**Six-axis industrial robot arm with a 3D scanner**

**Who and why**
- Plants that inspect castings, body panels and other large parts move a scanner by hand, which is slow and uneven.
- They want a floor-mounted, six-axis robot arm in a fenced cell that carries the scanner round the part.

**Performance**
- Payload 6 kg, scanner and its mount included; reach 1,820 mm to the wrist centre.
- Turns at least 300° about its upright axis.
- Three main axes at least 180°/s; wrist axes at least 270°/s.
- Returns to a taught pose within 0.05 mm.
- Withstands 240 N downward or 180 N sideways at the tool: the payload braked at 3 g.
- Holds its pose when power fails.
- The three main axes have mechanical limits that stop a runaway at full speed.

**Must fit**
- Floor plate: four M16 on a 260 mm square; two 12 mm pins, 276 mm apart on the crosswise centreline.
- Base at most 600 mm front to rear, without the cell's plugs.
- Tool face: ISO 9409-1-31.5-4-M5.
- Scanner: 4.2 kg, 24 V; four M5 on a 58 mm circle, two opposite 5 mm pins midway between them. Its seat stands at least 120 mm ahead of the tool face, to leave room for its supply box.
- Drives and control are in a separate cabinet.

**Limits**
- At most 200 kg with the scanner.
- IP54.
- Leads to the outer joints must not hang outside the arm. The scanner's lead can be reached without opening elbow or wrist.

**Business**
- 1,000 a year. Mid-priced: cost matters, but not before accuracy.
- The maker is a machine builder. It cannot grind gear teeth, and tooling must stay modest at this volume.

---

**What the stretched arm asks for**

I start with the worst pose: arm level, full payload, the tool's centre about 0.18 m ahead of the tool face. My mass estimates are 22 kg for the link, 21 for the elbow, 12 for the forearm, 6 for the last swivel and 6 for the tool. About the shoulder (A2) that gives 9.81 × (22×0.3 + 21×0.86 + 12×1.41 + 6×1.76 + 6×2.01) = 630 N m. About the elbow (A3) it is 9.81 × (21×0.05 + 12×0.6 + 6×0.95 + 6×1.20) = 207 N m. About A5, and about A4 with the wrist bent, it is 9.81 × (6×0.34 + 6×0.09) = 25 N m.

For the reach I put the shoulder 150 mm ahead of the upright axis, then an 810 mm link and an 860 mm forearm: 1,820 mm together. A shoulder right over A1 would need 150 mm more arm; in the link that adds 9.81 × 45 × 0.15 = 66 N m at A2, for nothing.

The link hangs on one side of the column, and the elbow brings the forearm back to the middle. A fork would need a second cheek and bearing, bored in line with the first. One side is enough if the output bearings of the reducers I buy carry the arm. The supplier must still confirm their tilt under the brief's loads: about 1,120 N m on A1, 360 on A2 and 220 on A3.

**Leads through the joints**

The leads have to pass through the axes, so the joints up to A5 must be hollow. A motor in line with its reducer would block the bore. It would also be too weak here: 8 N m × 63 × 0.8 = 403 N m, against 630. So the 2.5 kW motor stands aside and drives through 30 and 60 teeth of module 2. That doubles the torque to 806 N m and leaves a 40 mm bore in the cable sleeve, narrowed to 34 by a bush at its mouth; the thickest bundle, in A1, is about 31 mm.

A1 uses the same motor, wheel and reducer, with an idler of 42 teeth between. A pinion meshing directly would put the motor 90 mm from the axis, and its 130 mm square body within 25 mm of the centre line above the bore. With the idler it stands 174 mm back, and the cable room fits in front.

| Axis | At rest, N m | Rated, N m | Peak, N m | Motor at full speed |
|---|---|---|---|---|
| A1 | 0 | 806 | 1,000 | 220°/s, 4,620 rpm |
| A2 | 630 | 806 | 1,400 | 210°/s, 4,410 rpm |
| A3 | 207 | 264 | 500 | 270°/s, 4,660 rpm |
| A4 | 25 | 39 | 98 | 380°/s, 5,590 rpm |
| A5 | 25 | 39 | 98 | 310°/s, 4,650 rpm |
| A6 | small | 11 | 33 | 490°/s, 4,080 rpm |

The motors of A1 to A3 may run at 5,000 rpm and the others at 6,000. A6's 11 N m holds 6 kg at 187 mm off its axis.

For the wrist I could keep all motors in the elbow and send the motion forward through nested shafts and bevel gears. The bevel gears would add backlash right at the wrist, and we can't grind their teeth. Putting the A5 and A6 motors in the wrist costs only 9.81 × (1.3×0.71 + 0.62×0.91) = 15 N m at A3, which has 57 to spare. A4 and A5 get toothed belts, 30 to 54 teeth, to hollow reducers. The A6 motor drives its reducer directly, since nothing passes through it. The A4 reducer's bearings are rated for 700 N m of tilt; the forearm puts about 140 on them at rest, and 310 with 240 N at the tool.

**Gears without ground teeth**

Case-hardened teeth distort in the quench and would need grinding, which we can't do. I use tempered 42CrMo4, finish-hobbed and then nitrided without a quench; only the seats are ground. At A2's peak the tooth load is 1,400 / (63×0.8) / 0.06 m = 463 N. Each gear is thinned by 0.06 mm, so a mesh stays free until its centres are 0.16 mm too close. The price is backlash: A1's two meshes leave 0.24 / 60 / 63 × 1,820 = 0.12 mm at the wrist on reversal.

**Castings and the rest**

The base rides on no axis, so its weight costs no torque: grey iron. Column, link, elbow, forearm and wrist are A356. At a thousand a year sand moulds keep tooling modest, and cores form the gear rooms and cable ways. They ask for draft, 2.5 mm of stock on most machined faces, and chills or risers at heavy bosses. The foundry must supply the aluminium heat-treated.

The link is a hollow beam with 8 mm walls. Near its slim end it is about 128 mm deep; even the whole A2 peak acting there bends it to only 1.4×10⁶ × 64 / 3.6×10⁶ ≈ 25 MPa, against about 60 that sand-cast A356-T6 bears in fatigue. Twelve M10 hold it to the A2 output: 12 × 25 kN × 0.15 × 0.066 m = 2,970 N m by friction, against 1,400.

Flat covers are laser-cut steel; those of elbow and wrist are castings. All but the floor plate seal on die-cut nitrile gaskets, 1 mm thick and squeezed to 0.8. Hubs, rings and adapters are turned. Motors, reducers, belts, seals, connectors and the scanner are bought.

**Ends of travel**

A lug that hits cast metal at full speed would break something dear. Instead it meets a pin of tough steel in a polyurethane sleeve: 20 mm across on A1 and A2, 14 on A3. The pin holds the drive's peak torque plus the arm's weight: on A3, the tightest, (500 + 207) / 0.096 × 0.033 = 243 N m at its root, against 14³/6 × 850 MPa = 389 N m. In a runaway it bends; a 20 mm pin takes about 20 J a degree (20³/6 × 850 MPa × π/180). I estimate 770 J in the stretched arm turning at full speed on A1, so about 40° of bend. If the motor still pushes, over some 50 mm of the lug's travel, it is (770 + 1,000 × 0.05 / 0.131) / 20 = 58°; near 62° the lug, which overlaps the pin by only 21 mm, slips over it. That is too close: A1 needs a thicker pin or a lug that reaches lower. After a runaway the bent pin is pulled and renewed.

**Leads**

Every lead that crosses an axis is torsion cable good for 360° a metre. Inside the arm A5 is the tightest: ±120° on about 0.45 m is 267° a metre. The scanner's lead leaves the link and runs in an outside conduit past elbow and wrist. It needs slack for A3 and A4, so a bow stands about 120 mm beyond the cover of the link's shoulder hub. The cell's layout must allow for that.

**Putting it together**

Idler, sleeves and reducers go into the column, which is bolted to the base from inside. Motors, link, the bench-built elbow, and hub and tube follow. The closed wrist plugs in by four M12 sockets and bolts on, so it also comes off as a unit. Its twelve screws lie just outside the tube and need a long ball-ended key. Then come harness, covers, oil, and zeroing with gauge pins through reamed bores. Scanner and conduit go on last, the scanner on an adapter and a 115 mm post.

**Check against the brief**

- Payload and reach: met; 6 kg at 1,820 mm. Scanner and mount take about 5 kg of it.
- Turn about A1: met, 340°.
- Speeds: met; slowest main axis 210°/s, slowest wrist axis 310°/s.
- Return within 0.05 mm: to be tested, and only when a pose is approached from one side. On reversal A1's gears alone give 0.12 mm. So the controller brings every axis into a taught pose always from the same side, the last 0.1° at 1°/s; an axis that comes from the other side first runs 0.1° past. This costs some time at each pose. I won't release the arm until the return has been measured that way.
- 240 N down at the tool's centre, stretched: A2 sees 994 N m of 1,400, A3 425 of 500, A5 (and A4 with the wrist bent) 87 of 98. 180 N sideways puts about 390 N m of 1,000 on A1. The drives' peaks cover this, but A2, A3 and A5 go beyond the rated torque of their reducers (820, 265 and 39 N m). To be tested, once the suppliers have confirmed these short loads.
- Pose held without power: every motor has a brake that closes; holding torque to be tested.
- Runaway: not shown on A1 until its pin or lug is changed; then to be tested on all three axes; a pin is lost each time.
- Floor plate, tool face and scanner pattern: met; 18 mm holes for the M16 on a 260 mm square, 12 mm pin holes 276 mm apart; four M5 on 31.5 mm round a 20 mm recess; four M5 and two 5 mm pins on 58 mm. The scanner sits 140 mm ahead of the tool face.
- Base length: met, 536 mm with its connector.
- Mass: met, 173 kg; harness, oil and paint could bring it to about 180.
- IP54: to be tested.
- Leads: met. Only the two column motors and the scanner have leads outside.
- Cost: not costed.

The arm has no torque sensing, so the cell's fence stays.

design.py (build123d, millimetres) builds the pieces and their assembly, and ends with product, the parts list, where each made piece names the folder of its shop programs. Its other words: bodies: what moves as one, the first standing still; joins: how the copies of a body hold; joints: a tree, each at 0 in the pose drawn; couples: gears, screws, belts and cables; cables: drawn only; order: each copy with the way it comes from, and how far; show: about six seconds of the product at work; stands: false if it is held, hung or bolted down; mounted: what a wall, door or bench holds; yearly: how many are made in a year; spec: the ratings, loads, sizes and flows of such a product; drives: what moves each axis; tools: tool points with their payload. Part 1 of 5:

FILE: design.py
"""Six-axis industrial robot arm, 6 kg at 1820 mm reach, carrying a 3D scanner."""

import math
from functools import cache
from typing import NamedTuple

from build123d import *


class Reducer(NamedTuple):
    """A bought reducer. Its flange seats on z = 0, the output looks up and the input down."""

    name: str
    ratio: int
    torque: int  # rated, N m
    efficiency: float  # with the stage before it
    flange: tuple  # diameter, thickness
    body: tuple  # diameter, depth under the seat
    output: tuple  # diameter, height of its face
    recess: tuple  # in that face: diameter, depth
    input: tuple  # diameter, depth of its face
    shaft: tuple  # diameter, bore
    case_bolts: tuple  # circle, count, thread
    output_bolts: tuple
    input_bolts: tuple
    grams: tuple  # case, output, input


class Motor(NamedTuple):
    """A bought servo motor. Its flange seats on z = 0 and the shaft looks up."""

    name: str
    torque: float  # rated, N m
    side: int
    length: int
    flange: int
    spigot: tuple  # diameter, height
    bolts: tuple  # circle, thread
    shaft: tuple  # diameter, length
    key: tuple  # width, top from the axis
    grams: int
    seal: tuple = ()  # in the spigot, on the shaft's collar: collar, bore, width
    centre: tuple = ()  # in the shaft's end: thread, depth


class Cut(NamedTuple):
    """A machined feature, at spots on a plane whose z points out of the metal."""

    note: str
    kind: str  # face, step, pocket, seat, ramped (a seat that an O-ring enters), bore (one with a cast lead-in), undercut, back (a spot face on the far side), spigot, rim, sink, drill, ream or tap
    plane: Plane
    d: float  # for a face or step: length and width
    depth: float = 0
    spots: tuple = ((0, 0),)
    above: float = 0  # metal over the plane that goes too
    rough: float = 0  # the cored diameter; round a spigot, the diameter that is cleared


# Axes
SHOULDER_REACH, SHOULDER_HEIGHT = 150, 450
LINK_LENGTH, ELBOW_OFFSET, FOREARM_LENGTH, FLANGE_DISTANCE = 810, 20, 860, 160
POSE = {"A1": -30, "A2": -141, "A3": 91, "A4": 0, "A5": -36, "A6": 0}
LIMITS = {"A1": (-170, 170), "A2": (-185, 65), "A3": (-137, 163), "A4": (-185, 185), "A5": (-120, 120), "A6": (-350, 350)}

# General
STOCK = 2.5
LEAD_IN, STEP_CORNER = 0.5, 10
PLAY, MILLED_PLAY = 0.04, 0.06  # off a spigot; off one over 100, whose seat is milled
TIGHT = 0.08  # on a pressed sleeve
DOWEL, DOWEL_SEAT = 5, 4.98  # its loose hole and its tight one
DOWELS = {"Dowel": (DOWEL, 12), "Diamond dowel": (DOWEL, 12), "Large dowel": (8, 20)}
DIAMOND_LANDS, DIAMOND_ANGLE = {"Diamond dowel": 1, "Large dowel": 1.6}, 60  # of the pins that only clock a piece: width of their lands, angle between their flats
WASHERS = {4: (9, 4.3, 0.8), 5: (10, 5.3, 1), 8: (16, 8.4, 1.6), 10: (20, 10.5, 2)}  # ISO 7089
PILOT = 3
PITCH = {3: 0.5, 4: 0.7, 5: 0.8, 6: 1, 8: 1.25, 10: 1.5, 12: 1.5, 14: 1.5, 16: 1.5}
CLEAR = {3: 3.4, 4: 4.5, 5: 5.5, 6: 6.6, 8: 9, 10: 11}
HEAD = {3: (5.5, 2.5), 4: (7, 3), 5: (8.5, 4), 6: (10, 5), 8: (13, 6), 10: (16, 8)}  # ISO 4762: diameter, key
CORD, GROOVE = 2, (2.8, 1.5)  # O-rings; their grooves' width and depth
RAMP = (0.9, 2.5)  # across and deep: the 20 degree lead-in of a bore that an O-ring enters, ISO 3601-2
GASKET, SEATED = 1, 0.8  # flat gaskets as cut, and under their covers

# Zeroing: at these angles a gauge pin passes through a reamed bore in one link into its mate in the next
ZEROING = {"A1": -90, "A2": -90, "A3": 90, "A4": 0, "A5": 0, "A6": 0}  # at A6 the pin's guide is set on the flange's spigot and pin hole
ZERO_RADIUS = {"A1": 169, "A2": 135, "A3": 98, "A4": 66, "A6": 45.5}
ARM_GAUGE, WRIST_GAUGE, A2_EAR_ANGLE = 8, 5, 40

# End stops of A1 to A3: a headless pin of tough steel, pressed into a deep socket, with a polyurethane sleeve stretched over it. The sleeve cushions a slow run.
# In a fast one the lug, which strikes far from the socket, bends the pin over, and it is renewed: 20 J a degree on A1 and A2, 7 J on A3
STOPS = {"Stop pin": (20, 44, 56), "Elbow stop pin": (14, 28, 33)}  # diameter, length in the socket and out of it
BUFFERS, BUFFER_STRETCH = {"A1": ("Stop buffer", 28, "Stop pin"), "A2": ("Shoulder stop buffer", 44, "Stop pin"), "A3": ("Elbow stop buffer", 40, "Elbow stop pin")}, 0.5  # sleeve, its diameter, pin

# Reducers: those of A1 to A3 run in oil, which fills two thirds of their gear rooms; the others are greased and closed
OIL_WAY, OIL_WAY_AT, OIL_WAY_RING = 8, ((0, -45),), 13  # through the main reducer's output, and the seat of its O-ring
MAIN_OIL_SEAL, ELBOW_OIL_SEAL = (45, 62, 8), (30, 47, 7)  # DIN 3760, between output and cable sleeve
MAIN_REDUCER = Reducer("cycloidal reducer, hollow unit 222, 63 to 1, 820 N m, bore 50, with angular-contact output bearings, seal and an oil way in the output", 63, 820, 0.8, (222, 26), (182, 26), (160, 50), (MAIN_OIL_SEAL[1], 9), (76, 32), (60, 50), (204, 12, 8), (132, 12, 10), (63, 6, 5), (7600, 6500, 900))
ELBOW_REDUCER = Reducer("cycloidal reducer, hollow unit 145, 69 to 1, 265 N m, bore 32, with angular-contact output bearings and seal", 69, 265, 0.8, (145, 24), (120, 20), (104, 40), (ELBOW_OIL_SEAL[1], 8), (52, 26), (40, 32), (133, 12, 6), (84, 8, 8), (42, 6, 4), (2850, 2300, 350))
FOREARM_REDUCER = Reducer("cycloidal reducer, hollow unit 120 with long input, 49 to 1, 110 N m, bore 29, greased and sealed, with roller output bearings for 700 N m of tilt", 49, 110, 0.7, (119, 11), (96, 28), (84, 21), (41, PILOT), (42, 48.5), (35, 29), (108, 12, 5), (68, 12, 5), (35.5, 6, 3), (1900, 700, 260))
WRIST_REDUCER = Reducer("strain wave reducer, hollow unit 25 with raised output, 50 to 1, 39 N m, bore 29, with crossed roller bearing", 50, 39, 0.7, (115, 9), (90, 27.5), (76, 21), (41, PILOT), (42, 33.5), (35, 29), (102, 12, 4), (57, 12, 4), (35.5, 6, 3), (1400, 420, 200))
FLANGE_REDUCER = Reducer("strain wave reducer, unit 17 with keyed input hub, 50 to 1, 16 N m, with crossed roller bearing", 50, 16, 0.7, (84, 7), (64, 18), (56, 20), (22, PILOT), (20, 22), (16, 8), (74, 12, 3), (48, 8, 3), (0, 0, 3), (520, 220, 50))

# Motors
MAIN_MOTOR = Motor("AC servo motor 130, 2.5 kW, 400 V, 8 N m, up to 5000 rpm, with FKM shaft oil seal, 24 V brake, resolver and thermal protector", 8, 130, 228, 13, (110, 7), (145, 8), (24, 50), (8, 15), 11500, (30, 47, 7), (8, 22))
ELBOW_MOTOR = Motor("AC servo motor 80, 1 kW, 400 V, 3.2 N m, up to 5000 rpm, with FKM shaft oil seal, 24 V brake, resolver and thermal protector", 3.2, 80, 152, 8, (70, 7), (90, 5), (19, 35), (6, 12), 3800, (25, 40, 7))
WRIST_MOTOR = Motor("AC servo motor 60, 200 W, 400 V, 0.64 N m, up to 6000 rpm, with 24 V brake, resolver and thermal protector", 0.64, 60, 100, 6, (50, 3), (70, 4), (11, 26), (4, 7), 1300)
FLANGE_MOTOR = Motor("AC servo motor 40, 100 W, 400 V, 0.32 N m, up to 6000 rpm, with 24 V brake, resolver and thermal protector", 0.32, 40, 86, 5, (30, 2.5), (46, 3), (8, 25), (3, 5.2), 620, centre=(3, 8))
SOCKET_X, SOCKET_Z = 86, -202  # the angled sockets of the two large motors
POWER_PLUG, SIGNAL_PLUG, WRIST_PLUG = (26, 58, 23), (20, 46, 17), (16, 42, 12)  # diameter, length, thread

# Spur stages and belts
MAIN_MODULE, PINION_TEETH, IDLER_TEETH, WHEEL_TEETH, MAIN_FACE = 2, 30, 42, 60, 18
ELBOW_MODULE, ELBOW_PINION_TEETH, ELBOW_FACE = 1.5, 40, 14
BACKLASH = 0.06
PINION_GAP = 8  # from the motor's flange to the hub, which seats on the shaft's collar
PINION_BEARING, PINION_SHOULDER, END_WASHER = (40, 68, 15), (47, 6), (30, 8.4, 4)  # 6008, just behind the teeth of A1 and A2
PINION_RING, PINION_BALL = 49.2, 8  # that bearing's inner ring and balls
IDLER_X = MAIN_MODULE * (WHEEL_TEETH + IDLER_TEETH) / 2
A1_MOTOR_X = IDLER_X + MAIN_MODULE * (IDLER_TEETH + PINION_TEETH) / 2
A2_MOTOR_X, A2_MOTOR_ANGLE = MAIN_MODULE * (WHEEL_TEETH + PINION_TEETH) / 2, 40
A3_MOTOR_X, A3_MOTOR_ANGLE = ELBOW_MODULE * (WHEEL_TEETH + ELBOW_PINION_TEETH) / 2, 222
IDLER_BEARING = (15, 32, 9)  # 6002
IDLER_FOOT, IDLER_LIP, IDLER_BOSS, AXLE_SUNK = 17, 1.5, 19, 0.5
BELT_PITCH, BELT_WIDTH, BELT_BACK, BELT_LAND = 3, 9, 0.8, 0.38  # HTD 3M
BELT_TOOTH = ((-0.9, 0), (-0.45, 1.1), (0.45, 1.1), (0.9, 0))
SMALL_TEETH, RING_TEETH, A4_BELT_TEETH, A5_BELT_TEETH = 30, 54, 85, 145
PULLEY_GROOVE, GROOVE_SUNK, TIP_RADIUS, RING_WIDTH, RING_WEB = 1.9, 0.3, 0.3, 11, 6
BELT_Z = {axis: RING_WIDTH / 2 - RING_WEB - unit.input[1] for axis, unit in (("A4", FOREARM_REDUCER), ("A5", WRIST_REDUCER))}  # under the reducer's seat
A4_MOTOR_ANGLE, SLEEVE_PROUD = 260, {"A4": 3.5, "A5": -2}  # the cable sleeve of A4 stands out of its ring pulley; that of A5 ends behind the guard's bush
MOTOR_TO_BELT = 19
MOTOR_PLATE, PLATE_SIDE = (90, 64, 4), 56  # across, width, thickness; length of its straight sides
PLATE_SCREWS = ((0, -38), (0, 38))
STAND_OFF, GUARD_POST = (5, 10, 35), (3, 5.5, 26)  # thread, across flats, length

# P-clips: bundle, width, from the bundle to the screw, thread, lined band, both legs
HARNESS_CLIP, TRUNK_CLIP, LEAD_CLIP = (32, 15, 25, 6, 2.8, 2), (21, 12, 18, 5, 2.3, 1.6), (9, 6, 11, 3, 1.5, 1.2)
TRUNK_GUIDE = (25, 10, 19, 5, 1.4, 1.6)  # a smooth eye in which the trunks turn freely
# Flanged bushes that line the mouths of the cable ways: hole, bore, length, flange
EDGE_BUSHES = {"Column bush": (40, 34, 10, 2.5), "Guard bush": (20, 16, 4, 1.2), "Swivel bush": (23, 18, 8, 2)}

# Base
FOOT, FOOT_THICK, ANCHOR_SQUARE, BASE_PINS = (334, 307), 20, 260, ((0, -138), (0, 138))
BASE_TOP, A1_STOP_Z = 140, 132
JUNCTION = (185, 335, 68, 158)  # from x, to x, half width, top
JUNCTION_SHEET = 2
BASE_COVER, TOP_OPENING = (JUNCTION[1] - JUNCTION[0] - 2, 2 * JUNCTION[2], 9), (112, 102, 10)  # length, width, corner
PANEL_SIZE, REAR_OPENING = (130, 126, 8), (98, 100, 8)
FLOOR_D, FLOOR_Z, FLOOR_CIRCLE = 254, 7, 242

# Column
SKIRT_Z = 165
TURNTABLE = ((0, 193), (148, 193), (149, SKIRT_Z - STOCK), (160, SKIRT_Z - STOCK), (159, 226), (155, 238), (146, 247), (132, 251), (0, 254))
CHEEK = ((0, 151, 13), (4, 159, 16), (12, 165, 20), (28, 168, 27), (54, 169, 33), (78, 168, 38), (85, 165, 38), (88, 160, 38))  # y, radius, where the rear slope leaves it
CHEEK_CHIN, COLUMN_WALL, A1_WAY_TOP = 233, 10, 255
# z, x of the front, x and half width of the hips, x and half width of the rear, its radius
PEDESTAL = ((195, 40, 112, 88, 148, 50, 30), (208, 20, 118, 90, 212, 38, 34), (250, 10, 100, 86, 217, 38, 38), (296, 12, 88, 73, 218, 41, 38), (322, 18, 85, 69, 221, 46, 38), (340, 24, 84, 66, 228, 54, 36))
A1_PAD_Z, A2_PAD_Y, A2_SEAT_Y = 345, -8, 111
PEDESTAL_SCOOP, CHEEK_HOLE = ((141, -68, 330), (172, -60, 282)), (-103, 8, 599)
HATCH_CENTRE, HATCH_TILT = (-55, -27, 346), 12
HATCH_OUTLINE, HATCH_SHEET = ((-86, -84), (90, -84), (58, 84), (-84, 84)), 4
HATCH_SCREWS = ((-77, -75), (79, -75), (50, 75), (-75, 75))
GROMMETS, GROMMET_HOLE, HATCH_RIM = ((-7, 52), (27, 52)), 28, 17  # every grommet is slit, and its hole passes the plugs of its leads
MOTOR_LEAD, THIN_LEAD, LEAD_HOLE, BOARD_LEADS = 11, 6, 22, {"supply": ((6, 0), 7), "trunk": ((-5, 0), 9)}
# The leads side by side through A1 and through A2: place in the bundle, diameter
A1_LEADS = {"power": ((6.5, 4.5), 13), "A1": ((-7, 5), MOTOR_LEAD), "A2": ((-5.5, -7.5), MOTOR_LEAD), "supply": ((10.5, -5.5), 7), "scanner": ((4, -10), THIN_LEAD), "earth": ((-1.5, 13), 4)}
A2_LEADS = {"power": (-3, -3.5), "resolver": (4.5, 5.5), "scanner": (-6, 6), "earth": (6, -4)}
OIL_PORTS = ((-167, 565), (-187, 320))  # x, z
A1_STOP_RADIUS, A2_STOP_RADIUS, A2_STOP_ANGLES, A2_STOP_Y = 131, 185, (-15, 270), 91
A1_LUG = ((-152, -22), (-136, -8), (-119, -8))  # half of it, from the skirt inward
HATCH_BAND, PAD_LEDGE = ((52, 76), (80, -96), (118, -96), (72, 76)), ((-16, -3), (-3, -3), (14, 14), (20, 46), (-16, 46))
CHEEK_EAR, PEDESTAL_DIMPLE = ((10, 430), (60, 430), (60, 480), (10, 480)), (86, -72, 348)
PEDESTAL_KNEE = ((212, 168, -56), (254, 182, -64), (300, 166, -50))  # height and place of its ridge
BOX_SIDE, BOX_HEIGHT, BOX_WALL, BOX_LID, BOX_PORT, PORT_HOLE = 112, 54, 4, 3, 38, 30
BOX_AT, LID_SQUARE, BOX_SCREWS = (5, -22), 98, ((-42, 0), (42, 0))
BOARD, BOARD_HOLES, BOARD_WINDOW, BOARD_Z = (92, 80, 1.6), (74, 60), (28, 14, 4), 16
BOARD_SOCKETS = {"supply": (36, 0), "trunk": (-5, -33), "A1": (-27, -3), "A2": (-27, 26)}

# Link arm: x, inner y, outer y, rear edge, front edge
LINK_BOW = 32  # its ridge passes this far in front of A2
LINK_ROWS = ((-20, 165, 226, -118, 66), (45, 165, 232, -126, 88), (130, 161, 236, -103, 92), (200, 155, 233, -91, 89), (390, 136, 208, -81, 81), (590, 115, 182, -70, 70), (720, 106, 168, -63, 63), (800, 107, 158, -60, 60))
LINK_WALL, LINK_PASSAGES = 8, ((60, 125, 190, 220, -30, 22), (680, 770, 131, 151, -6, 38), (750, 785, 133, 156, -4, 34))  # from the hollow into each hub: x, y and z from and to
LINK_HUBS = ((210, 236, 22), (144, 164, 18))  # diameter, outer y, flange
HUB_COVERS = tuple((d - 8, d - 32, d - 20, count) for (d, _, _), count in zip(LINK_HUBS, (8, 6)))  # diameter, opening, screw circle, screws
HUB_BUSHES, BUSH_SQUEEZE = ((54, 42, 14), (36, 28, 11)), 0.6  # seat, bore, length
A3_STOP_RADIUS, A3_STOP_BOSS = 96, 6
A3_LUG_ROWS = ((-14, 32, 41), (30, 12, 21))  # height, inner and outer half width

# Arm housing and cover: z, then x and y of ridge, far top, far side, far bottom, near bottom, near crease, near top
ARM_NECK = (
    (60, 60, -16, 48, 56, -20, 60, -148, 52, -151, -137, -24, -146, 37, -135),
    (94, 62, -18, 50, 56, -20, 62, -120, 52, -114, -129, -20, -137, 40, -126),
    (129, 66, -20, 54, 56, -20, 67, -98, 52, -86, -120, -16, -129, 42, -118),
    (173, 73, -23, 64, 59, -15, 77, -83, 55, -70, -111, -11, -120, 43, -109),
    (212, 78, -25, 73, 62, -10, 84, -79, 58, -67, -107, -8, -115, 44, -105),
)
ARM_TAIL = (
    (-137, 61, -17, 30, 16, -20, 20, -142, 14, -140, -46, -40, -54, 49, -48),
    (-120, 61, -16, 42, 42, -20, 46, -145, 38, -135, -138, -42, -146, 13, -136),
    (-98, 61, -16, 48, 56, -20, 60, -148, 52, -135, -152, -42, -160, 10, -148),
    (50, 60, -16, 48, 56, -20, 60, -150, 52, -148, -152, -34, -160, 29, -150),
    ARM_NECK[0],
)
ARM_RADII, ARM_WALL = (30, 34, 60, 34, 11, 30, 12), 6
SEAM_POINT, SEAM_ANGLE = (0, -140, 68), 30
END_SCREWS, SIDE_SCREWS = ((-133, -20), (-87, -17), (-37, -12), (14, -21), (-128, -216), (-68, -223), (-5, -223)), ((26, -78), (31, -133), (36, -186))
COVER_SCREWS, END_SEAT, SIDE_SEAT = END_SCREWS + SIDE_SCREWS, 8, 22
A3_SEAT_Y, ARM_FRONT = 65, 209
ARM_LUGS = ((92, -54, 168), (110, -52, -30))  # x of the face, y, z
LUG_ROOTS, TYPE_FIELD = (62, 50), ((-58, 140), (31, 140), (31, 193), (-54, 193))
# Plug plate, on which the forearm's leads meet the trunks
PLUG_PLATE, PLUG_PLATE_SCREWS, TRUNK_AT, TRUNK_HOLE = ((-33, -94), (19, -94), (19, -26), (0, 38), (-33, 38)), ((-6, -86), (-14, 30)), (-12, 0), 32
ARM_EARTH_AT = (-26, 23)
TRUNKS = {"power": (5, 13), "resolver": (-7, 9)}  # off the middle, diameter
COUPLINGS = {("A5", "power"): (6, -35), ("A6", "power"): (6, -63), ("A5", "resolver"): (-21, -35), ("A6", "resolver"): (-21, -63)}
WRIST_LEADS = {("A5", "power"): ((-4, -4), 5), ("A6", "power"): ((4, 4), 5), ("A5", "resolver"): ((-4, 4), 4.5), ("A6", "resolver"): ((4, -4), 4.5)}
WRIST_SOCKETS = {("A5", "power"): (-17, 17), ("A6", "power"): (17, -17), ("A5", "resolver"): (17, 17), ("A6", "resolver"): (-17, -17)}  # in the wrist's end wall
SERVICE_COIL = ((335, 22, 20), (372, 40, 95), (406, 42, 180), (440, 42, 265), (474, 40, 350), (516, 30, 428))  # in the tube: z, radius, angle turned

# Forearm
A4_SEAT_Z, A4_RIM, A4_HUB_TOP, A4_HOUSING_D = 238, 30, 279, 142
LIP_SEAL, FLANGE_SEAL, RACE = (100, 120, 12), (60, 80, 8), (92, 13)  # bore and width of the hard ring that the first runs on
TUBE_RADIUS, TUBE_RIDGE, TUBE_WALL, TUBE_FLANGE = 61, 65, 6, 7
BACK_FACE, SEAT_STOCK = (45, 6), 2  # diameter and height of the spot faces under the tube's washers, and what they take off
FLARE_FROM, POCKET_TOP, TUBE_END, FLARE_RADIUS = 548, 607, 622, 72
TUBE_PILOTS = (112, 100)
TIES, TIE_WIDTH, TIE_HEAD_ANGLES = (294, 541), 4.8, (140, -12)
TIE_LOOP = Plane((-72, 62, 4), z_dir=(-0.55, 0.1, 0.83))  # round the conduit, from the upper tie

# Wrist: z, half width, near y, far y, near radius, far radius
WRIST_ROWS = ((619, 72, -72, 72, 70, 70), (660, 69, -71, 69, 56, 66), (700, 66, -70, 64, 30, 60), (738, 61, -68, 53, 18, 48), (755, 55, -66, 24, 16, 42), (767, 50, -62, -20, 14, 24), (784, 44, -60, -33, 8, 14))
WRIST_WALL, WRIST_SEAM_Y, A5_SEAT_Y = 6, -73, -58
WRIST_ENDS = (59, 73)  # the cheek's radii round the motor and round A5
WRIST_COVER_HEIGHT, WRIST_ROOF_SLOPE, WRIST_COVER_SEAT = 41, 6, 8
COVER_BORES, COVER_BOSS_WALL = (9.5, 13), 5  # over the screws and over the pins; the wall round them
WRIST_WEB, GUARD, GUARD_SHEET, SADDLE_X, SADDLE_SPAN = 11, ((-30, -30), (62, -26), (62, 26), (-30, 30)), 2, 56, 24
SWIVEL_FRONT, SWIVEL_BACK, NECK_D, NECK_FOOT, NECK_TOP = -26, 66, 124, 77, 124
# y, radius about A5, half width and height where it runs into the neck
SWIVEL_ROWS = ((SWIVEL_FRONT, 74, 53, 100), (0, 77, 58, 100), (26, 79, 52, 100), (44, 79, 39, 100))
SWIVEL_ROUND = (SWIVEL_ROWS[-1], (50, 78, 32, 100), (56, 76, 23, 99), (61, 72, 17, 94), (65, 66, 14, 86), (SWIVEL_BACK + STOCK, 56, 12, 74))
A6_MOTOR_Z, A6_SEAT_Z, A6_RING_Z = 96, 127, 140
SHAFT_END, HUB_WEB = A6_MOTOR_Z + FLANGE_MOTOR.shaft[1] - A6_SEAT_Z, 4  # the A6 input is screwed to the motor shaft's end
A6_HOUSING_D, A6_RING_D, A6_RING_HEIGHT, A6_SPIGOT, A6_CIRCLE = 107, 102, 18, 84, 95
A6_COLLAR = (109, 5)
CAP = (96, 2, 84, 72)  # diameter, thickness, screw circle, opening
TOOL_CIRCLE, TOOL_SPIGOT, TOOL_RECESS, TOOL_PIN = 31.5, 40, 20, 5  # ISO 9409-1-31.5-4-M5

# Tool
ADAPTER, POST_PLATE, POST = (72, 9), 8, (35, 115)
POST_CIRCLES, POST_DOWELS = (34, 58), ((0, -11), (0, 11))
SCANNER_BODY = ((0, -38, 58, 46), (22, -62, 66, 72), (100, -70, 66, 75), (116, -50, 54, 66))  # z, front, rear, half width
INTERFACE_BOX, INTERFACE_PLUG = (46, 88, 22), (14, -48.5, 16)  # the mouth of the angled plug under it
SCANNER_POD, SCANNER_EYE = 152, 68  # cameras from the middle; their height


def spigot_radius(seat):
    return (seat - (PLAY if seat <= 100 else MILLED_PLAY)) / 2


def ring(circle, count, start=0.0):
    return tuple(polar(circle / 2, start + 360 * k / count) for k in range(count))


def polar(radius, angle):
    return radius * math.cos(math.radians(angle)), radius * math.sin(math.radians(angle))


def corners(length, width):
    return tuple((x * length / 2, y * width / 2) for x, y in ((-1, -1), (1, -1), (1, 1), (-1, 1)))


def bolt_ring(bolts):
    return ring(bolts[0], bolts[1], 180 / max(bolts[1], 1))


def output_dowel(reducer):
    """The diamond pin that clocks a link on its reducer: name, diameter, length and place."""
    name = "Large dowel" if reducer.output_bolts[2] >= 8 else "Diamond dowel"
    return name, *DOWELS[name], ((reducer.output_bolts[0] / 2, 0),)


def slanted(origin, angle):
    """A link's frame: y stays crosswise, and x rises by the angle."""
    return Pos(origin) * Rot(0, -angle, 0)


def crosswise(x, y, z, angle=0):
    """A plane that looks along +y, its x risen by the angle."""
    return Plane(slanted((x, y, z), angle) * Rot(-90, 0, 0))


def shifted(plane, x=0, y=0, z=0, turn=0):
    return Plane(plane.location * Pos(x, y, z) * Rot(0, 0, turn))


def under(plane, z=0):
    """The plane at height z, looking the other way."""
    return Plane(plane.location * Pos(0, 0, z) * Rot(180, 0, 0))


def relieved(plane, spot, toward=(0, 0)):
    """The place of a diamond pin: its x points to the spigot or the round pin that it works with."""
    return shifted(plane, *spot, turn=math.degrees(math.atan2(toward[1] - spot[1], toward[0] - spot[0])))


def mirrored(spots):
    return tuple((x, -y) for x, y in spots)


def pitch_radius(teeth):
    return teeth * BELT_PITCH / (2 * math.pi)


def belt_centres(teeth):
    """The distance between the pulleys at which a belt of so many teeth is taut."""
    large, small, distance = pitch_radius(RING_TEETH), pitch_radius(SMALL_TEETH), 100
    for _ in range(20):
        lean = math.asin((large - small) / distance)
        distance = (teeth * BELT_PITCH - large * (math.pi + 2 * lean) - small * (math.pi - 2 * lean)) / (2 * math.cos(lean))
    return distance


# Frames of the links
LINK_LEAN = math.degrees(math.asin(LINK_BOW / LINK_LENGTH))
LINK_SPAN = math.sqrt(LINK_LENGTH**2 - LINK_BOW**2)
BASE = Rot(0, 0, -POSE["A1"])
COLUMN = Location()
SHOULDER = slanted((-SHOULDER_REACH, 0, SHOULDER_HEIGHT), 180 + POSE["A2"])
LINK = SHOULDER * Rot(0, LINK_LEAN, 0) * Pos(0, 0, LINK_BOW)
ARM = SHOULDER * slanted((LINK_LENGTH, 0, 0), POSE["A3"] - 90) * Pos(ELBOW_OFFSET, 0, 0)
SWIVEL = ARM * slanted((0, 0, FOREARM_LENGTH), POSE["A5"])
FRAMES = {"base": BASE, "column": COLUMN, "link": LINK, "arm": ARM, "forearm": ARM, "swivel": SWIVEL, "flange": SWIVEL}

# Faces of the base
JUNCTION_TOP = Plane(((JUNCTION[0] + JUNCTION[1]) / 2, 0, JUNCTION[3]), (1, 0, 0), (0, 0, 1))
JUNCTION_REAR = Plane((JUNCTION[1], 0, 80), (0, 1, 0), (1, 0, 0))
JUNCTION_SCREWS = (*corners(130, 118), (0, -59), (0, 59), (-65, 0), (65, 0))
PANEL = JUNCTION_REAR.offset(SEATED)
REAR_SCREWS = corners(114, 108)
POWER_INLET, INLET_SCREWS, DATA_SOCKETS, EARTH_AT = (0, 22), corners(83, 32), ((-30, -30), (0, -30)), (32, -30)
EARTH, LUG_THICK, LUG_LENGTH, LOCK_WASHER = under(shifted(PANEL, *EARTH_AT, turn=90)), 1, 20, (9.2, 5.1, 1.2)
BASE_CLIP = Plane((240, 0, 60), (1, 0, 0), (0, 0, 1))
A1_STOP = Plane((A1_STOP_RADIUS, 0, A1_STOP_Z), (1, 0, 0), (0, 0, 1))
A1_DRAIN = crosswise(0, 118, 128)

# Faces of the column
A1_SEAT = under(Plane.XY, BASE_TOP + MAIN_REDUCER.output[1])
A2_SEAT = crosswise(-SHOULDER_REACH, A2_SEAT_Y, SHOULDER_HEIGHT, A2_MOTOR_ANGLE)
A1_DROP, A2_DROP, A3_DROP = A1_PAD_Z - A1_SEAT.origin.Z, A2_SEAT_Y - A2_PAD_Y, 57  # from the reducer's seat to the motor's
A1_ROTOR = shifted(A1_SEAT, A1_MOTOR_X, 0, -A1_DROP)
A2_ROTOR = shifted(A2_SEAT, A2_MOTOR_X, 0, -A2_DROP, 180 / PINION_TEETH)
A1_MOTOR = shifted(A1_ROTOR, turn=90)
A2_MOTOR = crosswise(*A2_ROTOR.origin)
MAIN_WHEEL_Z = PILOT - MAIN_REDUCER.input[1] - MAIN_FACE
IDLER = shifted(A1_SEAT, IDLER_X, 0, MAIN_WHEEL_Z, 180 / IDLER_TEETH)
PINION_BEARING_Z = MAIN_WHEEL_Z - 1 - PINION_SHOULDER[1] - PINION_BEARING[2]
PINION_SEATS = {"A1": shifted(A1_SEAT, A1_MOTOR_X, 0, PINION_BEARING_Z), "A2": shifted(A2_SEAT, A2_MOTOR_X, 0, PINION_BEARING_Z)}
MAIN_ROOF, ELBOW_ROOF, SLEEVE_SEAT = 53, 47, 8  # depth of the gear rooms under the seats
MAIN_SLEEVE, ELBOW_SLEEVE, WRIST_SLEEVE = (47, 40), (30, 26), (27, 23)
HATCH = Plane(Pos(HATCH_CENTRE) * Rot(90 - HATCH_TILT, 0, 0))
HATCH_PLATE = HATCH.offset(SEATED)
BOX = shifted(HATCH_PLATE, *BOX_AT, HATCH_SHEET + SEATED)
BOX_ENTRIES = [Plane((-BOX_SIDE / 2 + 2, y, 38), (0, 1, 0), (-1, 0, 0)) for _, y in (BOARD_SOCKETS["A1"], BOARD_SOCKETS["A2"])]
PLUGS = [*(Plane((x, 3, z), (1, 0, 0), (0, -1, 0)) for x, z in OIL_PORTS), Plane((127, -84, 262), (1, 0, 0), (0, -1, 0))]  # filler and drain of A2, filler of A1
COLUMN_CLIP = shifted(HATCH, 14, -8, -70, 100)
A2_STOP_FACE = A2_SEAT.offset(A2_STOP_Y - A2_SEAT_Y)
A2_STOPS = tuple(polar(A2_STOP_RADIUS, A2_MOTOR_ANGLE - angle) for angle in A2_STOP_ANGLES)
A1_ZERO, A2_ZERO = polar(ZERO_RADIUS["A1"], -ZEROING["A1"]), polar(ZERO_RADIUS["A2"], A2_MOTOR_ANGLE - ZEROING["A2"] - A2_EAR_ANGLE)

# Faces of the link arm
LINK_A2 = crosswise(0, A2_SEAT_Y + MAIN_REDUCER.output[1], -LINK_BOW)
LINK_A3 = crosswise(LINK_SPAN, A3_SEAT_Y + ELBOW_REDUCER.output[1], 0)
A3_STOP = under(shifted(LINK_A3, -A3_STOP_RADIUS), -A3_STOP_BOSS)
LINK_CLAMP = crosswise(520, 194, -12)
LINK_CLIPS, LINK_EARTH = (crosswise(79, 196, -LINK_BOW, 13), crosswise(LINK_SPAN - 47, 133.5, 0, -22)), shifted(LINK_A2, -8, -43, LINK_HUBS[0][2])
LINK_OUTLET = crosswise(400, 208, -12)  # of the scanner's lead
A3_MIDDLE = sum(LIMITS["A3"]) / 2
LINK_EARS = shifted(LINK_A2, turn=180 - LINK_LEAN - A2_EAR_ANGLE), shifted(LINK_A3, turn=A3_MIDDLE - ZEROING["A3"])

# Faces of the arm housing
A3_SEAT = crosswise(-ELBOW_OFFSET, A3_SEAT_Y, 0, A3_MOTOR_ANGLE)
A3_ROTOR = shifted(A3_SEAT, A3_MOTOR_X, 0, -A3_DROP, 180 / ELBOW_PINION_TEETH)
A3_MOTOR = crosswise(*A3_ROTOR.origin, 90)
ELBOW_WHEEL_Z = PILOT - ELBOW_REDUCER.input[1] - ELBOW_FACE
SEAM = Plane(Pos(SEAM_POINT) * Rot(90 + SEAM_ANGLE, 0, 0))
LUG_FACES = [Plane(at, (0, 1, 0), (1, 0, 0)) for at in ARM_LUGS]
LUG_SCREWS = ((-8, 0), (8, 0))
ARM_CLAMP = shifted(LUG_FACES[0], 0, -31, 34, 90)
PLUG_POSTS = under(crosswise(0, 0, 0))
PLUG_FACE = PLUG_POSTS.offset(STAND_OFF[2])
ARM_EARTH = shifted(PLUG_FACE, *ARM_EARTH_AT, HATCH_SHEET, 90)
A3_LUG = crosswise(-ELBOW_OFFSET, A3_SEAT_Y, 0, 90 - LINK_LEAN - A3_MIDDLE)
A3_PLUG_RADIUS, A3_OIL_WAYS = 95, [crosswise(-ELBOW_OFFSET, 60, 0, angle) for angle in (A3_MOTOR_ANGLE, 130)]  # drain and filler
A3_PLUGS = [shifted(oil_way, A3_PLUG_RADIUS) for oil_way in A3_OIL_WAYS]
ARM_FACE = Plane.XY.offset(ARM_FRONT)
A4_FLUTES = (32, 90, 140, 186)
A4_SCREWS = (*(polar(67.5, angle) for angle in A4_FLUTES), (43, -72), (14, -106), (-12, -106), (-42, -103))
A4_DOWELS = (polar(67, -12), (-62, -50))  # a round pin and a diamond pin
A4_SEAT = shifted(Plane.XY, z=A4_SEAT_Z, turn=A4_MOTOR_ANGLE)
A4_MOTOR = shifted(A4_SEAT, belt_centres(A4_BELT_TEETH), 0, BELT_Z["A4"] - MOTOR_TO_BELT)

# Faces of forearm, wrist and tool
HUB_SCREWS, HUB_DOWEL, A4_ZERO = ring(133, 12, 15), (polar(66, 120),), (polar(ZERO_RADIUS["A4"], 60),)
WRIST_SCREWS = tuple(polar(64, 45 + 90 * k + step) for k in range(4) for step in (-13, 0, 13))
WRIST_DOWEL, WRIST_END = ((62, 0),), under(Plane.XY, TUBE_END - PILOT)
HUB_SEATS, WRIST_SEATS = ring(168.5, 12, 15), tuple(polar(80, 45 + 90 * k + step) for k in range(4) for step in (-8.5, 0, 8.5))  # centres of the spot faces
WRIST_DIMPLES = [Plane((*polar(70, angle), 644), z_dir=(*polar(1, angle), 0), x_dir=(0, 0, 1)) for angle in (-118, -62)]
A5_SEAT = crosswise(0, A5_SEAT_Y, FOREARM_LENGTH, -90)
A5_SPAN = belt_centres(A5_BELT_TEETH)
WRIST_SEAM = under(A5_SEAT, WRIST_SEAM_Y - A5_SEAT_Y)
A5_MOTOR = shifted(WRIST_SEAM, A5_SPAN)
WRIST_COVER_SCREWS = tuple((x, side * y) for x, y in ((-59, 27), (-22, 61), (34, 63), (78, 59), (122, 55), (166, 51), (198, 28)) for side in (-1, 1))
COVER_DOWEL, A5_ZERO = ((17, 62.5),), ((17, -62.5),)
COVER_POCKETS = COVER_DOWEL + A5_ZERO
GUARD_FACE, GUARD_SCREWS = WRIST_SEAM.offset(GUARD_POST[2]), ((SADDLE_X, -SADDLE_SPAN / 2), (SADDLE_X, SADDLE_SPAN / 2))
A6_LEADS = {"power": 3, "resolver": -3}  # off the middle, side by side through A5
SWIVEL_HUB = crosswise(0, A5_SEAT_Y + WRIST_REDUCER.output[1], 0)
SWIVEL_ZERO = under(crosswise(0, SWIVEL_FRONT - 0.5, 0, -90))
SWIVEL_CAP, SWIVEL_CLAMP = crosswise(0, SWIVEL_BACK, 0), crosswise(-30, SWIVEL_BACK, 109)
SWIVEL_POST = shifted(SWIVEL_HUB, 0, 19, 12, 180)  # carries the clip of the A6 leads
SWIVEL_CLIP = SWIVEL_POST.offset(GUARD_POST[2])
A6_SEAT, A6_MOTOR = Plane.XY.offset(A6_SEAT_Z), Plane.XY.offset(A6_MOTOR_Z)
POST_Z = FLANGE_DISTANCE + ADAPTER[1] + POST_PLATE
SCANNER_Z = POST_Z + POST[1] + POST_PLATE
POST_SIDE, POST_SIDE_SCREWS = Plane((POST[0] / 2, 0, 58), (0, 1, 0), (1, 0, 0)), ((0, -32), (0, 32))


def outline(plane, points, radii):
    """A closed wire through the points, its corners rounded."""
    points = [Vector(*p) for p in points]
    radii = radii if isinstance(radii, (tuple, list)) else [radii] * len(points)
    arcs = []
    for k, (corner, radius) in enumerate(zip(points, radii)):
        back, on = (points[k - 1] - corner).normalized(), (points[(k + 1) % len(points)] - corner).normalized()
        half = math.radians(back.get_angle(on)) / 2
        steps = (back / math.tan(half), (back + on).normalized() * (1 / math.sin(half) - 1), on / math.tan(half))
        arcs.append([plane.from_local_coords(corner + step * radius) for step in steps])
    return Wire([edge for arc, after in zip(arcs, arcs[1:] + arcs[:1]) for edge in (Edge.make_three_point_arc(*arc), Edge.make_line(arc[2], after[0]))])


def inset(points, wall):
    """A convex polygon with each side moved in by the wall."""
    points, moved = [Vector(*p) for p in points], []
    for k, corner in enumerate(points):
        back, on = (points[k - 1] - corner).normalized(), (points[(k + 1) % len(points)] - corner).normalized()
        moved.append(tuple(corner + (back + on).normalized() * wall / math.sin(math.radians(back.get_angle(on)) / 2))[:2])
    return moved


def oblong(plane, span, first, second):
    """The wire round two circles: the first at the origin, the second at x = span."""
    angle = math.degrees(math.acos((first - second) / span))
    near = [plane.from_local_coords(polar(first, a)) for a in (angle, 180, -angle)]
    far = [shifted(plane, span).from_local_coords(polar(second, a)) for a in (-angle, 0, angle)]
    return Wire([Edge.make_three_point_arc(*near), Edge.make_line(near[2], far[0]), Edge.make_three_point_arc(*far), Edge.make_line(far[2], near[0])])


def evened(rows, count, first=None, last=None):
    """Rows at even steps of their first size, on curves through the given ones that never overshoot."""
    rates = [[(v - u) / (b[0] - a[0]) for u, v in zip(a, b)] for a, b in zip(rows, rows[1:])]
    slopes = [rates[0], *([2 * p * q / (p + q) if p * q > 0 else 0 for p, q in zip(a, b)] for a, b in zip(rates, rates[1:])), rates[-1]]
    first, last, out = rows[0][0] if first is None else first, rows[-1][0] if last is None else last, []
    for i in range(count):
        at = first + (last - first) * i / (count - 1)
        k = max(k for k in range(len(rows) - 1) if rows[k][0] <= at)
        step = rows[k + 1][0] - rows[k][0]
        t = (at - rows[k][0]) / step
        out.append([(1 - t) ** 2 * ((1 + 2 * t) * a + t * step * p) + t * t * ((3 - 2 * t) * b + (t - 1) * step * q) for a, b, p, q in zip(rows[k], rows[k + 1], slopes[k], slopes[k + 1])])
    return out


def ruled(*wires):
    return Solid.make_loft(list(wires), ruled=True)


def rod(plane, d, low, high, at=(0, 0), end_d=None):
    """A cylinder along the plane's z; with end_d a cone."""
    start = shifted(plane, *at, low)
    return Solid.make_cone(d / 2, end_d / 2, high - low, start) if end_d else Solid.make_cylinder(d / 2, high - low, start)


def prism(plane, points, radii, low, high, draft=0):
    """A rounded polygon from low to high, narrowing upward by the draft."""
    if not draft:
        return Solid.extrude(Face(outline(plane.offset(low), points, radii)), plane.z_dir * (high - low))
    return ruled(outline(plane.offset(low), points, radii), outline(plane.offset(high), inset(points, (high - low) * math.tan(math.radians(draft))), radii))


def spun(plane, profile):
    """A profile of (radius, z) revolved about the plane's z."""
    return Solid.revolve(Face(Wire.make_polygon([plane.from_local_coords((r, 0, z)) for r, z in profile])), 360, Axis(plane.origin, plane.z_dir))


def stepped(steps, side, nose=()):
    """The contour (radius, z) of steps (diameter, z at its end) from z = 0, with lead-in chamfers. side: 1 outside, -1 in a bore. nose: a taper at the far end, across and long."""
    points, low = [], 0
    for k, (d, high) in enumerate(steps):
        r = d / 2
        free = [d > 0 and (not 0 <= n < len(steps) or side * (d - steps[n][0]) > 2 * LEAD_IN) for n in (k - 1, k + 1)]
        ramps = [2 * (0 <= n < len(steps) and 0 < steps[n][0] - d < 2 * LEAD_IN) for n in (k - 1, k + 1)]  # from a relief up to a seat
        points += [(r - side * LEAD_IN, low), (r, low + LEAD_IN)] if free[0] else [(r, low + ramps[0])]
        points += [(r, high - LEAD_IN), (r - side * LEAD_IN, high)] if free[1] else [(r, high - ramps[1])]
        low = high
    return points[:-2] + [(r, high - nose[1]), (r - nose[0], high)] if nose else points


def half_section(outside, inside, nose=()):
    """The face that a turned piece is revolved from."""
    return Face(Wire.make_polygon([(r, 0, z) for r, z in stepped(outside, 1, nose) + stepped(inside, -1)[::-1]]))


def tap_drill(cut):
    """Diameter and depth of the hole under a thread."""
    return round(cut.d - PITCH[cut.d] + 0.01, 1), cut.depth + 2 * PITCH[cut.d]


def machine(cuts):
    """Takes the machined features off the part that is being built."""
    for cut in cuts:
        if cut.kind in ("face", "step"):
            add(prism(shifted(cut.plane, *cut.spots[0]), corners(*cut.d), STEP_CORNER if cut.kind == "step" else 1, 0, cut.above + 1), mode=Mode.SUBTRACT)
            continue
        r, top, floor = cut.d / 2, cut.above + 0.5, -cut.depth
        if cut.kind == "tap":
            core, deep = tap_drill(cut)
            profile = [(0, top), (r, top), (r, floor), (core / 2, floor), (core / 2, -deep), (0, -deep)]
        elif cut.kind in ("seat", "ramped"):
            across, deep = RAMP if cut.kind == "ramped" else (LEAD_IN, LEAD_IN)
            profile = [(0, top), (r + across, top), (r + across, 0), (r, -deep), (r, floor), (0, floor)]
        elif cut.kind == "back":
            profile = [(0, 0), (r, 0), (r, floor), (0, floor)]
        elif cut.kind == "rim":
            profile = [(r, top), (cut.rough / 2 + 1, top), (cut.rough / 2 + 1, floor), (r, floor)]
        elif cut.kind == "spigot":
            profile = [(r - LEAD_IN, top), (cut.rough / 2, top), (cut.rough / 2, floor), (r, floor), (r, -LEAD_IN), (r - LEAD_IN, 0)]
        else:
            profile = [(0, top), (r, top), (r, floor), (0, floor)]
        add([spun(shifted(cut.plane, *spot, turn=7), profile) for spot in cut.spots], mode=Mode.SUBTRACT)


def sunk_holes(note, plane, thread, spots, seat, through):
    """Counterbores down to the seat, and clearance holes on from there."""
    return [Cut(f"{note}, counterbores", "sink", plane, HEAD[thread][0] + 1, seat, spots), Cut(note, "drill", plane.offset(-seat), CLEAR[thread], through - seat + 1, spots)]


def in_oil(reducer):
    return reducer in (MAIN_REDUCER, ELBOW_REDUCER)


def output_holes(note, face, reducer):
    """In the face that a reducer's output stands on: the dowel's hole, and the recess of the oil way's O-ring."""
    _, d, length, spots = output_dowel(reducer)
    recess = Cut(f"{note} oil way's O-ring", "sink", face, OIL_WAY_RING + 1, GROOVE[1], mirrored(OIL_WAY_AT))
    return [Cut(f"{note} output dowel", "ream", face, d - DOWEL + DOWEL_SEAT, length / 2 + 1, spots), *[recess] * (reducer is MAIN_REDUCER)]

def reducer_seat(note, seat, reducer, thread_depth):
    return [
        Cut(f"{note} reducer bore", "ramped" if in_oil(reducer) else "seat", seat, reducer.body[0], reducer.body[1] + 2, rough=reducer.body[0] - 2 * STOCK),
        Cut(f"{note} reducer screws", "tap", seat, reducer.case_bolts[2], thread_depth, bolt_ring(reducer.case_bolts)),
    ]


def sleeve_seat(note, roof, sleeve):
    return [
        Cut(f"{note} sleeve boss", "pocket", roof, sleeve[0] + 16, above=STOCK, rough=sleeve[1] - 5),
        Cut(f"{note} cable way", "pocket", roof, sleeve[1], 14, rough=sleeve[1] - 5),
        Cut(f"{note} sleeve seat", "seat", roof, sleeve[0], SLEEVE_SEAT, rough=sleeve[1]),
    ]


def motor_seat(note, pad, motor, cored, depth, thread_depth):
    return [Cut(f"{note} motor spigot", "ramped", pad, motor.spigot[0], depth, rough=cored), Cut(f"{note} motor screws", "tap", pad, motor.bolts[1], thread_depth, ring(motor.bolts[0], 4, 45))]


def between(x0, x1, half):
    return (x0, -half), (x1, -half), (x1, half), (x0, half)


# Base: a hollow foot with a junction box at the rear

BASE_CUTS = [
    Cut("mounting face", "face", under(Plane.XY), (520, 320), spots=((88, 0),), above=STOCK),
    Cut("locating pin holes", "ream", under(Plane.XY), 12, FOOT_THICK + 2, BASE_PINS),
    Cut("anchor holes", "drill", under(Plane.XY), 18, FOOT_THICK + 2, corners(ANCHOR_SQUARE, ANCHOR_SQUARE)),
    Cut("recess of the floor plate", "pocket", under(Plane.XY), FLOOR_D + 2, FLOOR_Z, rough=226),
    Cut("floor plate screws", "tap", under(Plane.XY, FLOOR_Z), 4, 8, ring(FLOOR_CIRCLE, 6, 30)),
    Cut("seats of the A1 output screws", "sink", under(Plane.XY, BASE_TOP - 20), 20, 0, bolt_ring(MAIN_REDUCER.output_bolts), STOCK),
    Cut("cover face and zeroing boss", "face", JUNCTION_TOP, (240, 150), spots=((-36, 0),), above=STOCK),
    Cut("rim of the A1 pilot", "pocket", Plane.XY.offset(BASE_TOP + PILOT), 190, above=STOCK, rough=56),
    Cut("A1 output pilot", "seat", Plane.XY.offset(BASE_TOP + PILOT), MAIN_REDUCER.output[0], PILOT, rough=56),
    Cut("A1 output screws", "drill", Plane.XY.offset(BASE_TOP), CLEAR[10], 21, bolt_ring(MAIN_REDUCER.output_bolts)),
    *output_holes("A1", Plane.XY.offset(BASE_TOP), MAIN_REDUCER),
    Cut("oil way under the A1 output", "drill", Plane.XY.offset(BASE_TOP), OIL_WAY, BASE_TOP - A1_DRAIN.origin.Z, mirrored(OIL_WAY_AT)),
    Cut("cover screws", "tap", JUNCTION_TOP, 5, 10, JUNCTION_SCREWS),
    Cut("A1 stop boss", "pocket", A1_STOP, 36, above=STOCK),
    Cut("A1 stop", "seat", A1_STOP, *STOPS["Stop pin"][:2]),
    Cut("A1 zeroing bore", "ream", Plane.XY.offset(JUNCTION[3]), ARM_GAUGE, 12, ((ZERO_RADIUS["A1"], 0),)),
    Cut("harness clip seat", "sink", BASE_CLIP, 20, above=STOCK),
    Cut("harness clip screw", "tap", BASE_CLIP, 6, 11),
    Cut("connector face", "face", JUNCTION_REAR, (160, 175), above=STOCK),
    Cut("connector plate screws", "tap", JUNCTION_REAR, 5, 10, REAR_SCREWS),
    Cut("anchor spot faces", "sink", Plane.XY.offset(FOOT_THICK - 2), 32, 0, corners(ANCHOR_SQUARE, ANCHOR_SQUARE), 2),
    Cut("drain plug seat", "sink", A1_DRAIN, 22, above=5),
    Cut("drain plug", "tap", A1_DRAIN, 14, 16),
    Cut("oil way to the drain", "drill", A1_DRAIN.offset(-19), OIL_WAY, A1_DRAIN.origin.Y + OIL_WAY_AT[0][1] - 15),
]


@cache
def base_skin():
    front, rear, half, top = JUNCTION
    with BuildPart() as skin:
        add(prism(Plane.XY, corners(*FOOT), 24, -STOCK, FOOT_THICK, 3))
        add(spun(Plane.XY, ((0, 10), (128, 10), (127, 21), (121, 28), (113, 122), (106, 132), (93, 135), (91, BASE_TOP + PILOT + STOCK), (0, BASE_TOP + PILOT + STOCK))))
        add(prism(Plane.XY, between(60, front + 20, half - 8), 8, -STOCK, 108, 2))  # cable tunnel
        add(prism(Plane.XY, between(front - 3, rear + 6, half + 3), 8, -STOCK, top + STOCK, 1.1))
        split(bisect_by=JUNCTION_REAR.offset(STOCK), keep=Keep.BOTTOM)
        add(ruled(*(oblong(A1_STOP.offset(z), 54, 30 + grow, 24 + grow) for z, grow in ((-32, 3), (STOCK, 0)))))  # the stop's boss, braced on the box
        add(ruled(*(oblong(shifted(Plane.XY, ZERO_RADIUS["A1"], 0, z), 18, 12 + grow, 11 + grow) for z, grow in ((A1_STOP_Z, 2), (top + STOCK, 0)))))
        add(prism(shifted(Plane.XY, turn=90), between(80, 124, 17), 6, 12, BASE_TOP + 2, 1.2))  # rib with the A1 drain
        for angle in (45, 135, 225, 315):  # ribs toward the anchors
            rib = shifted(Plane.XY, turn=angle)
            add(ruled(outline(rib.offset(15), between(105, 164, 7), 3), outline(rib.offset(105), between(100, 112, 4), 3)))
    return skin.part


@cache
def base_room():
    front, rear, half, top = JUNCTION
    with BuildPart() as room:
        add(spun(Plane.XY, ((0, -6), (115, -6), (106, 108), (96, BASE_TOP - 20 - STOCK), (28, BASE_TOP - 20 - STOCK), (28, BASE_TOP + 9), (0, BASE_TOP + 9))))
        add(prism(Plane.YZ, ((-49, 13), (49, 13), (49, 100), (-49, 100)), 8, 60, front + 30))
        add(prism(Plane.XY, between(front + 7, rear - 15, half - 6), 8, 6, top - 15))
        add(prism(JUNCTION_TOP, corners(*TOP_OPENING[:2]), TOP_OPENING[2], -30, 6))
        add(prism(JUNCTION_REAR, corners(*REAR_OPENING[:2]), REAR_OPENING[2], -30, 9))
        add(rod(BASE_CLIP, 20, -56, STOCK, end_d=16), mode=Mode.SUBTRACT)
        add(rod(A1_STOP, 42, -STOPS["Stop pin"][1] - 6, -28, end_d=48), mode=Mode.SUBTRACT)
    return room.part


def make_base():
    with BuildPart() as base:
        add(base_skin())
        add(base_room(), mode=Mode.SUBTRACT)
        machine(BASE_CUTS)
    return base.part


def make_base_cover():
    with BuildPart() as cover:
        with BuildSketch():
            RectangleRounded(*BASE_COVER)
            with Locations(*JUNCTION_SCREWS):
                Circle(CLEAR[5] / 2, mode=Mode.SUBTRACT)
        extrude(amount=JUNCTION_SHEET)
    return cover.part


def make_floor_plate():
    with BuildPart() as plate:
        with BuildSketch():
            Circle(FLOOR_D / 2)
            with Locations(*ring(FLOOR_CIRCLE, 6, 30)):
                Circle(CLEAR[4] / 2, mode=Mode.SUBTRACT)
        extrude(amount=JUNCTION_SHEET)
    return plate.part


CONNECTOR_PLATE_CUTS = [Cut("power inlet screws", "tap", shifted(Plane.XY, *POWER_INLET, HATCH_SHEET), 4, 6, INLET_SCREWS), Cut("earth stud", "tap", Plane.XY.offset(HATCH_SHEET), 5, 6, (EARTH_AT,))]


def make_connector_plate():
    with BuildPart() as plate:
        with BuildSketch():
            RectangleRounded(*PANEL_SIZE)
            with Locations(*REAR_SCREWS):
                Circle(CLEAR[5] / 2, mode=Mode.SUBTRACT)
            with Locations(POWER_INLET):
                RectangleRounded(66, 34, 3, mode=Mode.SUBTRACT)
            with Locations(*DATA_SOCKETS):
                Circle(8.2, mode=Mode.SUBTRACT)
        extrude(amount=HATCH_SHEET)
        machine(CONNECTOR_PLATE_CUTS)
    return plate.part


# Column: turntable, round cheek and motor pedestal, with two gear rooms and a cable room inside

COLUMN_CUTS = [
    Cut("skirt", "pocket", under(Plane.XY, SKIRT_Z), 326, above=STOCK, rough=294),
    Cut("A1 reducer face", "pocket", A1_SEAT, 234, above=STOCK, rough=176),
    *reducer_seat("A1", A1_SEAT, MAIN_REDUCER, 16),
    *sleeve_seat("A1", A1_SEAT.offset(-MAIN_ROOF), MAIN_SLEEVE),
    Cut("idler axle, lower seat", "ream", A1_SEAT, IDLER_FOOT, 27, ((IDLER_X, 0),)),
    Cut("idler boss", "undercut", A1_SEAT.offset(MAIN_WHEEL_Z + IDLER_LIP), 90, 0, ((70, 0),), 2),
    Cut("idler axle, upper seat", "ream", A1_SEAT.offset(MAIN_WHEEL_Z + IDLER_LIP), IDLER_BEARING[0], 18.5, ((IDLER_X, 0),)),
    Cut("A1 zeroing bore", "ream", under(Plane.XY, SKIRT_Z), ARM_GAUGE, 25, mirrored((A1_ZERO,))),
    Cut("A1 motor pad", "step", under(A1_MOTOR), (142, 142), above=STOCK),
    *motor_seat("A1", under(A1_MOTOR), MAIN_MOTOR, 72, 8, 17),
    Cut("tooling hole over the A2 motor", "sink", Plane(CHEEK_HOLE), 8, above=12),
    Cut("A1 pinion bearing", "bore", under(PINION_SEATS["A1"], -3), PINION_BEARING[1], PINION_BEARING[2] + 5, rough=PINION_BEARING[1] - 2 * STOCK),
    Cut("A2 reducer face", "pocket", A2_SEAT, 242, above=STOCK, rough=176),
    Cut("A2 stop bosses", "pocket", A2_STOP_FACE, 58, 0, A2_STOPS, STOCK),
    *reducer_seat("A2", A2_SEAT, MAIN_REDUCER, 16),
    *sleeve_seat("A2", A2_SEAT.offset(-MAIN_ROOF), MAIN_SLEEVE),
    Cut("A2 stops", "seat", A2_STOP_FACE, *STOPS["Stop pin"][:2], A2_STOPS),
    Cut("A2 zeroing bore", "ream", A2_SEAT, ARM_GAUGE, 12, (A2_ZERO,)),
    Cut("A2 motor pad", "step", under(A2_MOTOR), (142, 142), above=STOCK),
    *motor_seat("A2", under(A2_MOTOR), MAIN_MOTOR, 72, 8, 15),
    Cut("A2 pinion bearing", "bore", under(PINION_SEATS["A2"], -3), PINION_BEARING[1], PINION_BEARING[2] + 5, rough=PINION_BEARING[1] - 2 * STOCK),
    *(Cut("oil plug seat", "sink", plug, 22, above=4) for plug in PLUGS),
    *(Cut("oil way", "drill", plug, 12.5, depth) for plug, depth in zip(PLUGS, (60, 60, 54))),
    *(Cut("oil plug", "tap", plug, 14, 16) for plug in PLUGS),
    Cut("hatch face", "step", HATCH, (190, 176), spots=((2, 0),), above=STOCK),
    Cut("hatch screws", "tap", HATCH, 5, 11, HATCH_SCREWS),
    Cut("harness clip seat", "sink", COLUMN_CLIP, 20, above=STOCK),
    Cut("harness clip screw", "tap", COLUMN_CLIP, 6, 13),
]


def cheek_section(y, radius, slope, foot=226):
    """A disc about A2 that runs down to the turntable in two tangents."""
    rim = [Vector(x - SHOULDER_REACH, y, z + SHOULDER_HEIGHT) for x, z in (polar(radius, a) for a in (slope, 130, CHEEK_CHIN))]
    knee = Vector(rim[0].X + (rim[0].Z - 338) * math.tan(math.radians(slope)), y, 338)
    chin = Vector(rim[2].X + (rim[2].Z - foot) * math.tan(math.radians(CHEEK_CHIN)), y, foot)
    points = [rim[2], chin, Vector(0.6 * knee.X + 20, y, foot), knee, rim[0]]
    return Wire([Edge.make_three_point_arc(*rim), *(Edge.make_line(a, b) for a, b in zip(points, points[1:]))])


def pedestal_section(z, front, hip, wide, rear, narrow, radius):
    return outline(Plane.XY.offset(z), ((front, -10), (hip, -wide), (rear, -narrow), (rear, narrow), (hip, wide), (front, 10)), (6, 40, radius, radius, 40, 6))


def stop_bosses():
    """Round the sockets of the A2 stops; they reach into the cable room"""
    return [spun(shifted(A2_STOP_FACE, *spot), ((0, -52), (22, -52), (28, -44), (28, -8), (26, STOCK), (0, STOCK))) for spot in A2_STOPS]


@cache
def column_skin():
    with BuildPart() as skin:
        add(spun(shifted(Plane.XY, turn=-90), TURNTABLE))
        add(ruled(*(cheek_section(*row) for row in CHEEK)))
        add(ruled(*(pedestal_section(*row) for row in PEDESTAL[:2])))
        add(Solid.make_loft([pedestal_section(*row) for row in evened(PEDESTAL[1:], 9)]))
        top, foot = (Vector(end) for end in PEDESTAL_SCOOP)
        scoop, length = Plane(top, z_dir=foot - top), (foot - top).length
        bow = Edge.make_three_point_arc(*(scoop.from_local_coords(point) for point in ((0, 0, -6), (13, 0, length / 2), (0, 0, length + 6))))
        revolve(Face(Wire([bow, Edge.make_line(bow @ 1, bow @ 0)])), Axis(top, scoop.z_dir), mode=Mode.SUBTRACT)
        add(ruled(*(outline(under(A1_MOTOR).offset(z), corners(side, side), 16) for z, side in ((-14, 124), (-8, 135), (STOCK, 134)))))
        add(prism(under(A1_MOTOR), corners(144, 144), 10, STOCK, 40, -8), mode=Mode.SUBTRACT)
        add(ruled(*(outline(under(A2_MOTOR).offset(z), corners(side, side), radius) for z, side, radius in ((-62, 134, 50), (-22, 146, 20), (STOCK, 140, 14)))))
        add(ruled(outline(HATCH.offset(-52), inset(HATCH_OUTLINE, -20), 22), outline(HATCH.offset(-4), inset(HATCH_OUTLINE, -5), 12), outline(HATCH.offset(STOCK), inset(HATCH_OUTLINE, -2), 9)))
        add(rod(Plane.XY, 84, 240, 290, end_d=60))  # over the cable way of A1
        add(rod(A1_SEAT, 234, -8, STOCK, end_d=229))  # seat of the A1 reducer's flange
        add(rod(A2_SEAT, 244, -26, STOCK, end_d=232))
        add(stop_bosses())
        add(rod(A2_SEAT, 36, -26, -1, A2_ZERO, 26))
        add(rod(Plane.XY, 24, SKIRT_Z + 2, SKIRT_Z + 22, A1_ZERO))
        add(prism(shifted(Plane.XY, turn=-ZEROING["A1"]), between(152, ZERO_RADIUS["A1"], 14), 3, SKIRT_Z + 2, SKIRT_Z + 22))
        add(spun(PLUGS[2], ((0, -36), (25, -36), (21, -12), (17, -6), (15.5, 1), (13.5, 3), (0, 3))))
        add(prism(Plane.XY, A1_LUG + mirrored(A1_LUG)[::-1], (2, 14, 3, 3, 14, 2), 167, 200))  # lug for the A1 stop
        add(prism(HATCH, inset(HATCH_BAND, -9), 6, -46, -6, 12))  # blends the hatch's frame into the pedestal
        add(prism(Plane.XY, PAD_LEDGE, 3, 494, 503))
        add(prism(Plane.XZ, CHEEK_EAR, 4, -A2_STOP_Y, -70))
        add(prism(shifted(Plane.XY, A1_MOTOR_X + 30, -64), corners(16, 13), 2, A1_PAD_Z - 7, A1_PAD_Z + STOCK))  # tab on the pad's edge
        add(ruled(*(outline(Plane.XY.offset(z), ((x - 54, y + 24), (x - 54, y - 6), (x, y), (x + 16, y + 34)), 4) for z, x, y in PEDESTAL_KNEE)))
        with Locations(PEDESTAL_DIMPLE):
            Sphere(18, mode=Mode.SUBTRACT)
    return skin.part
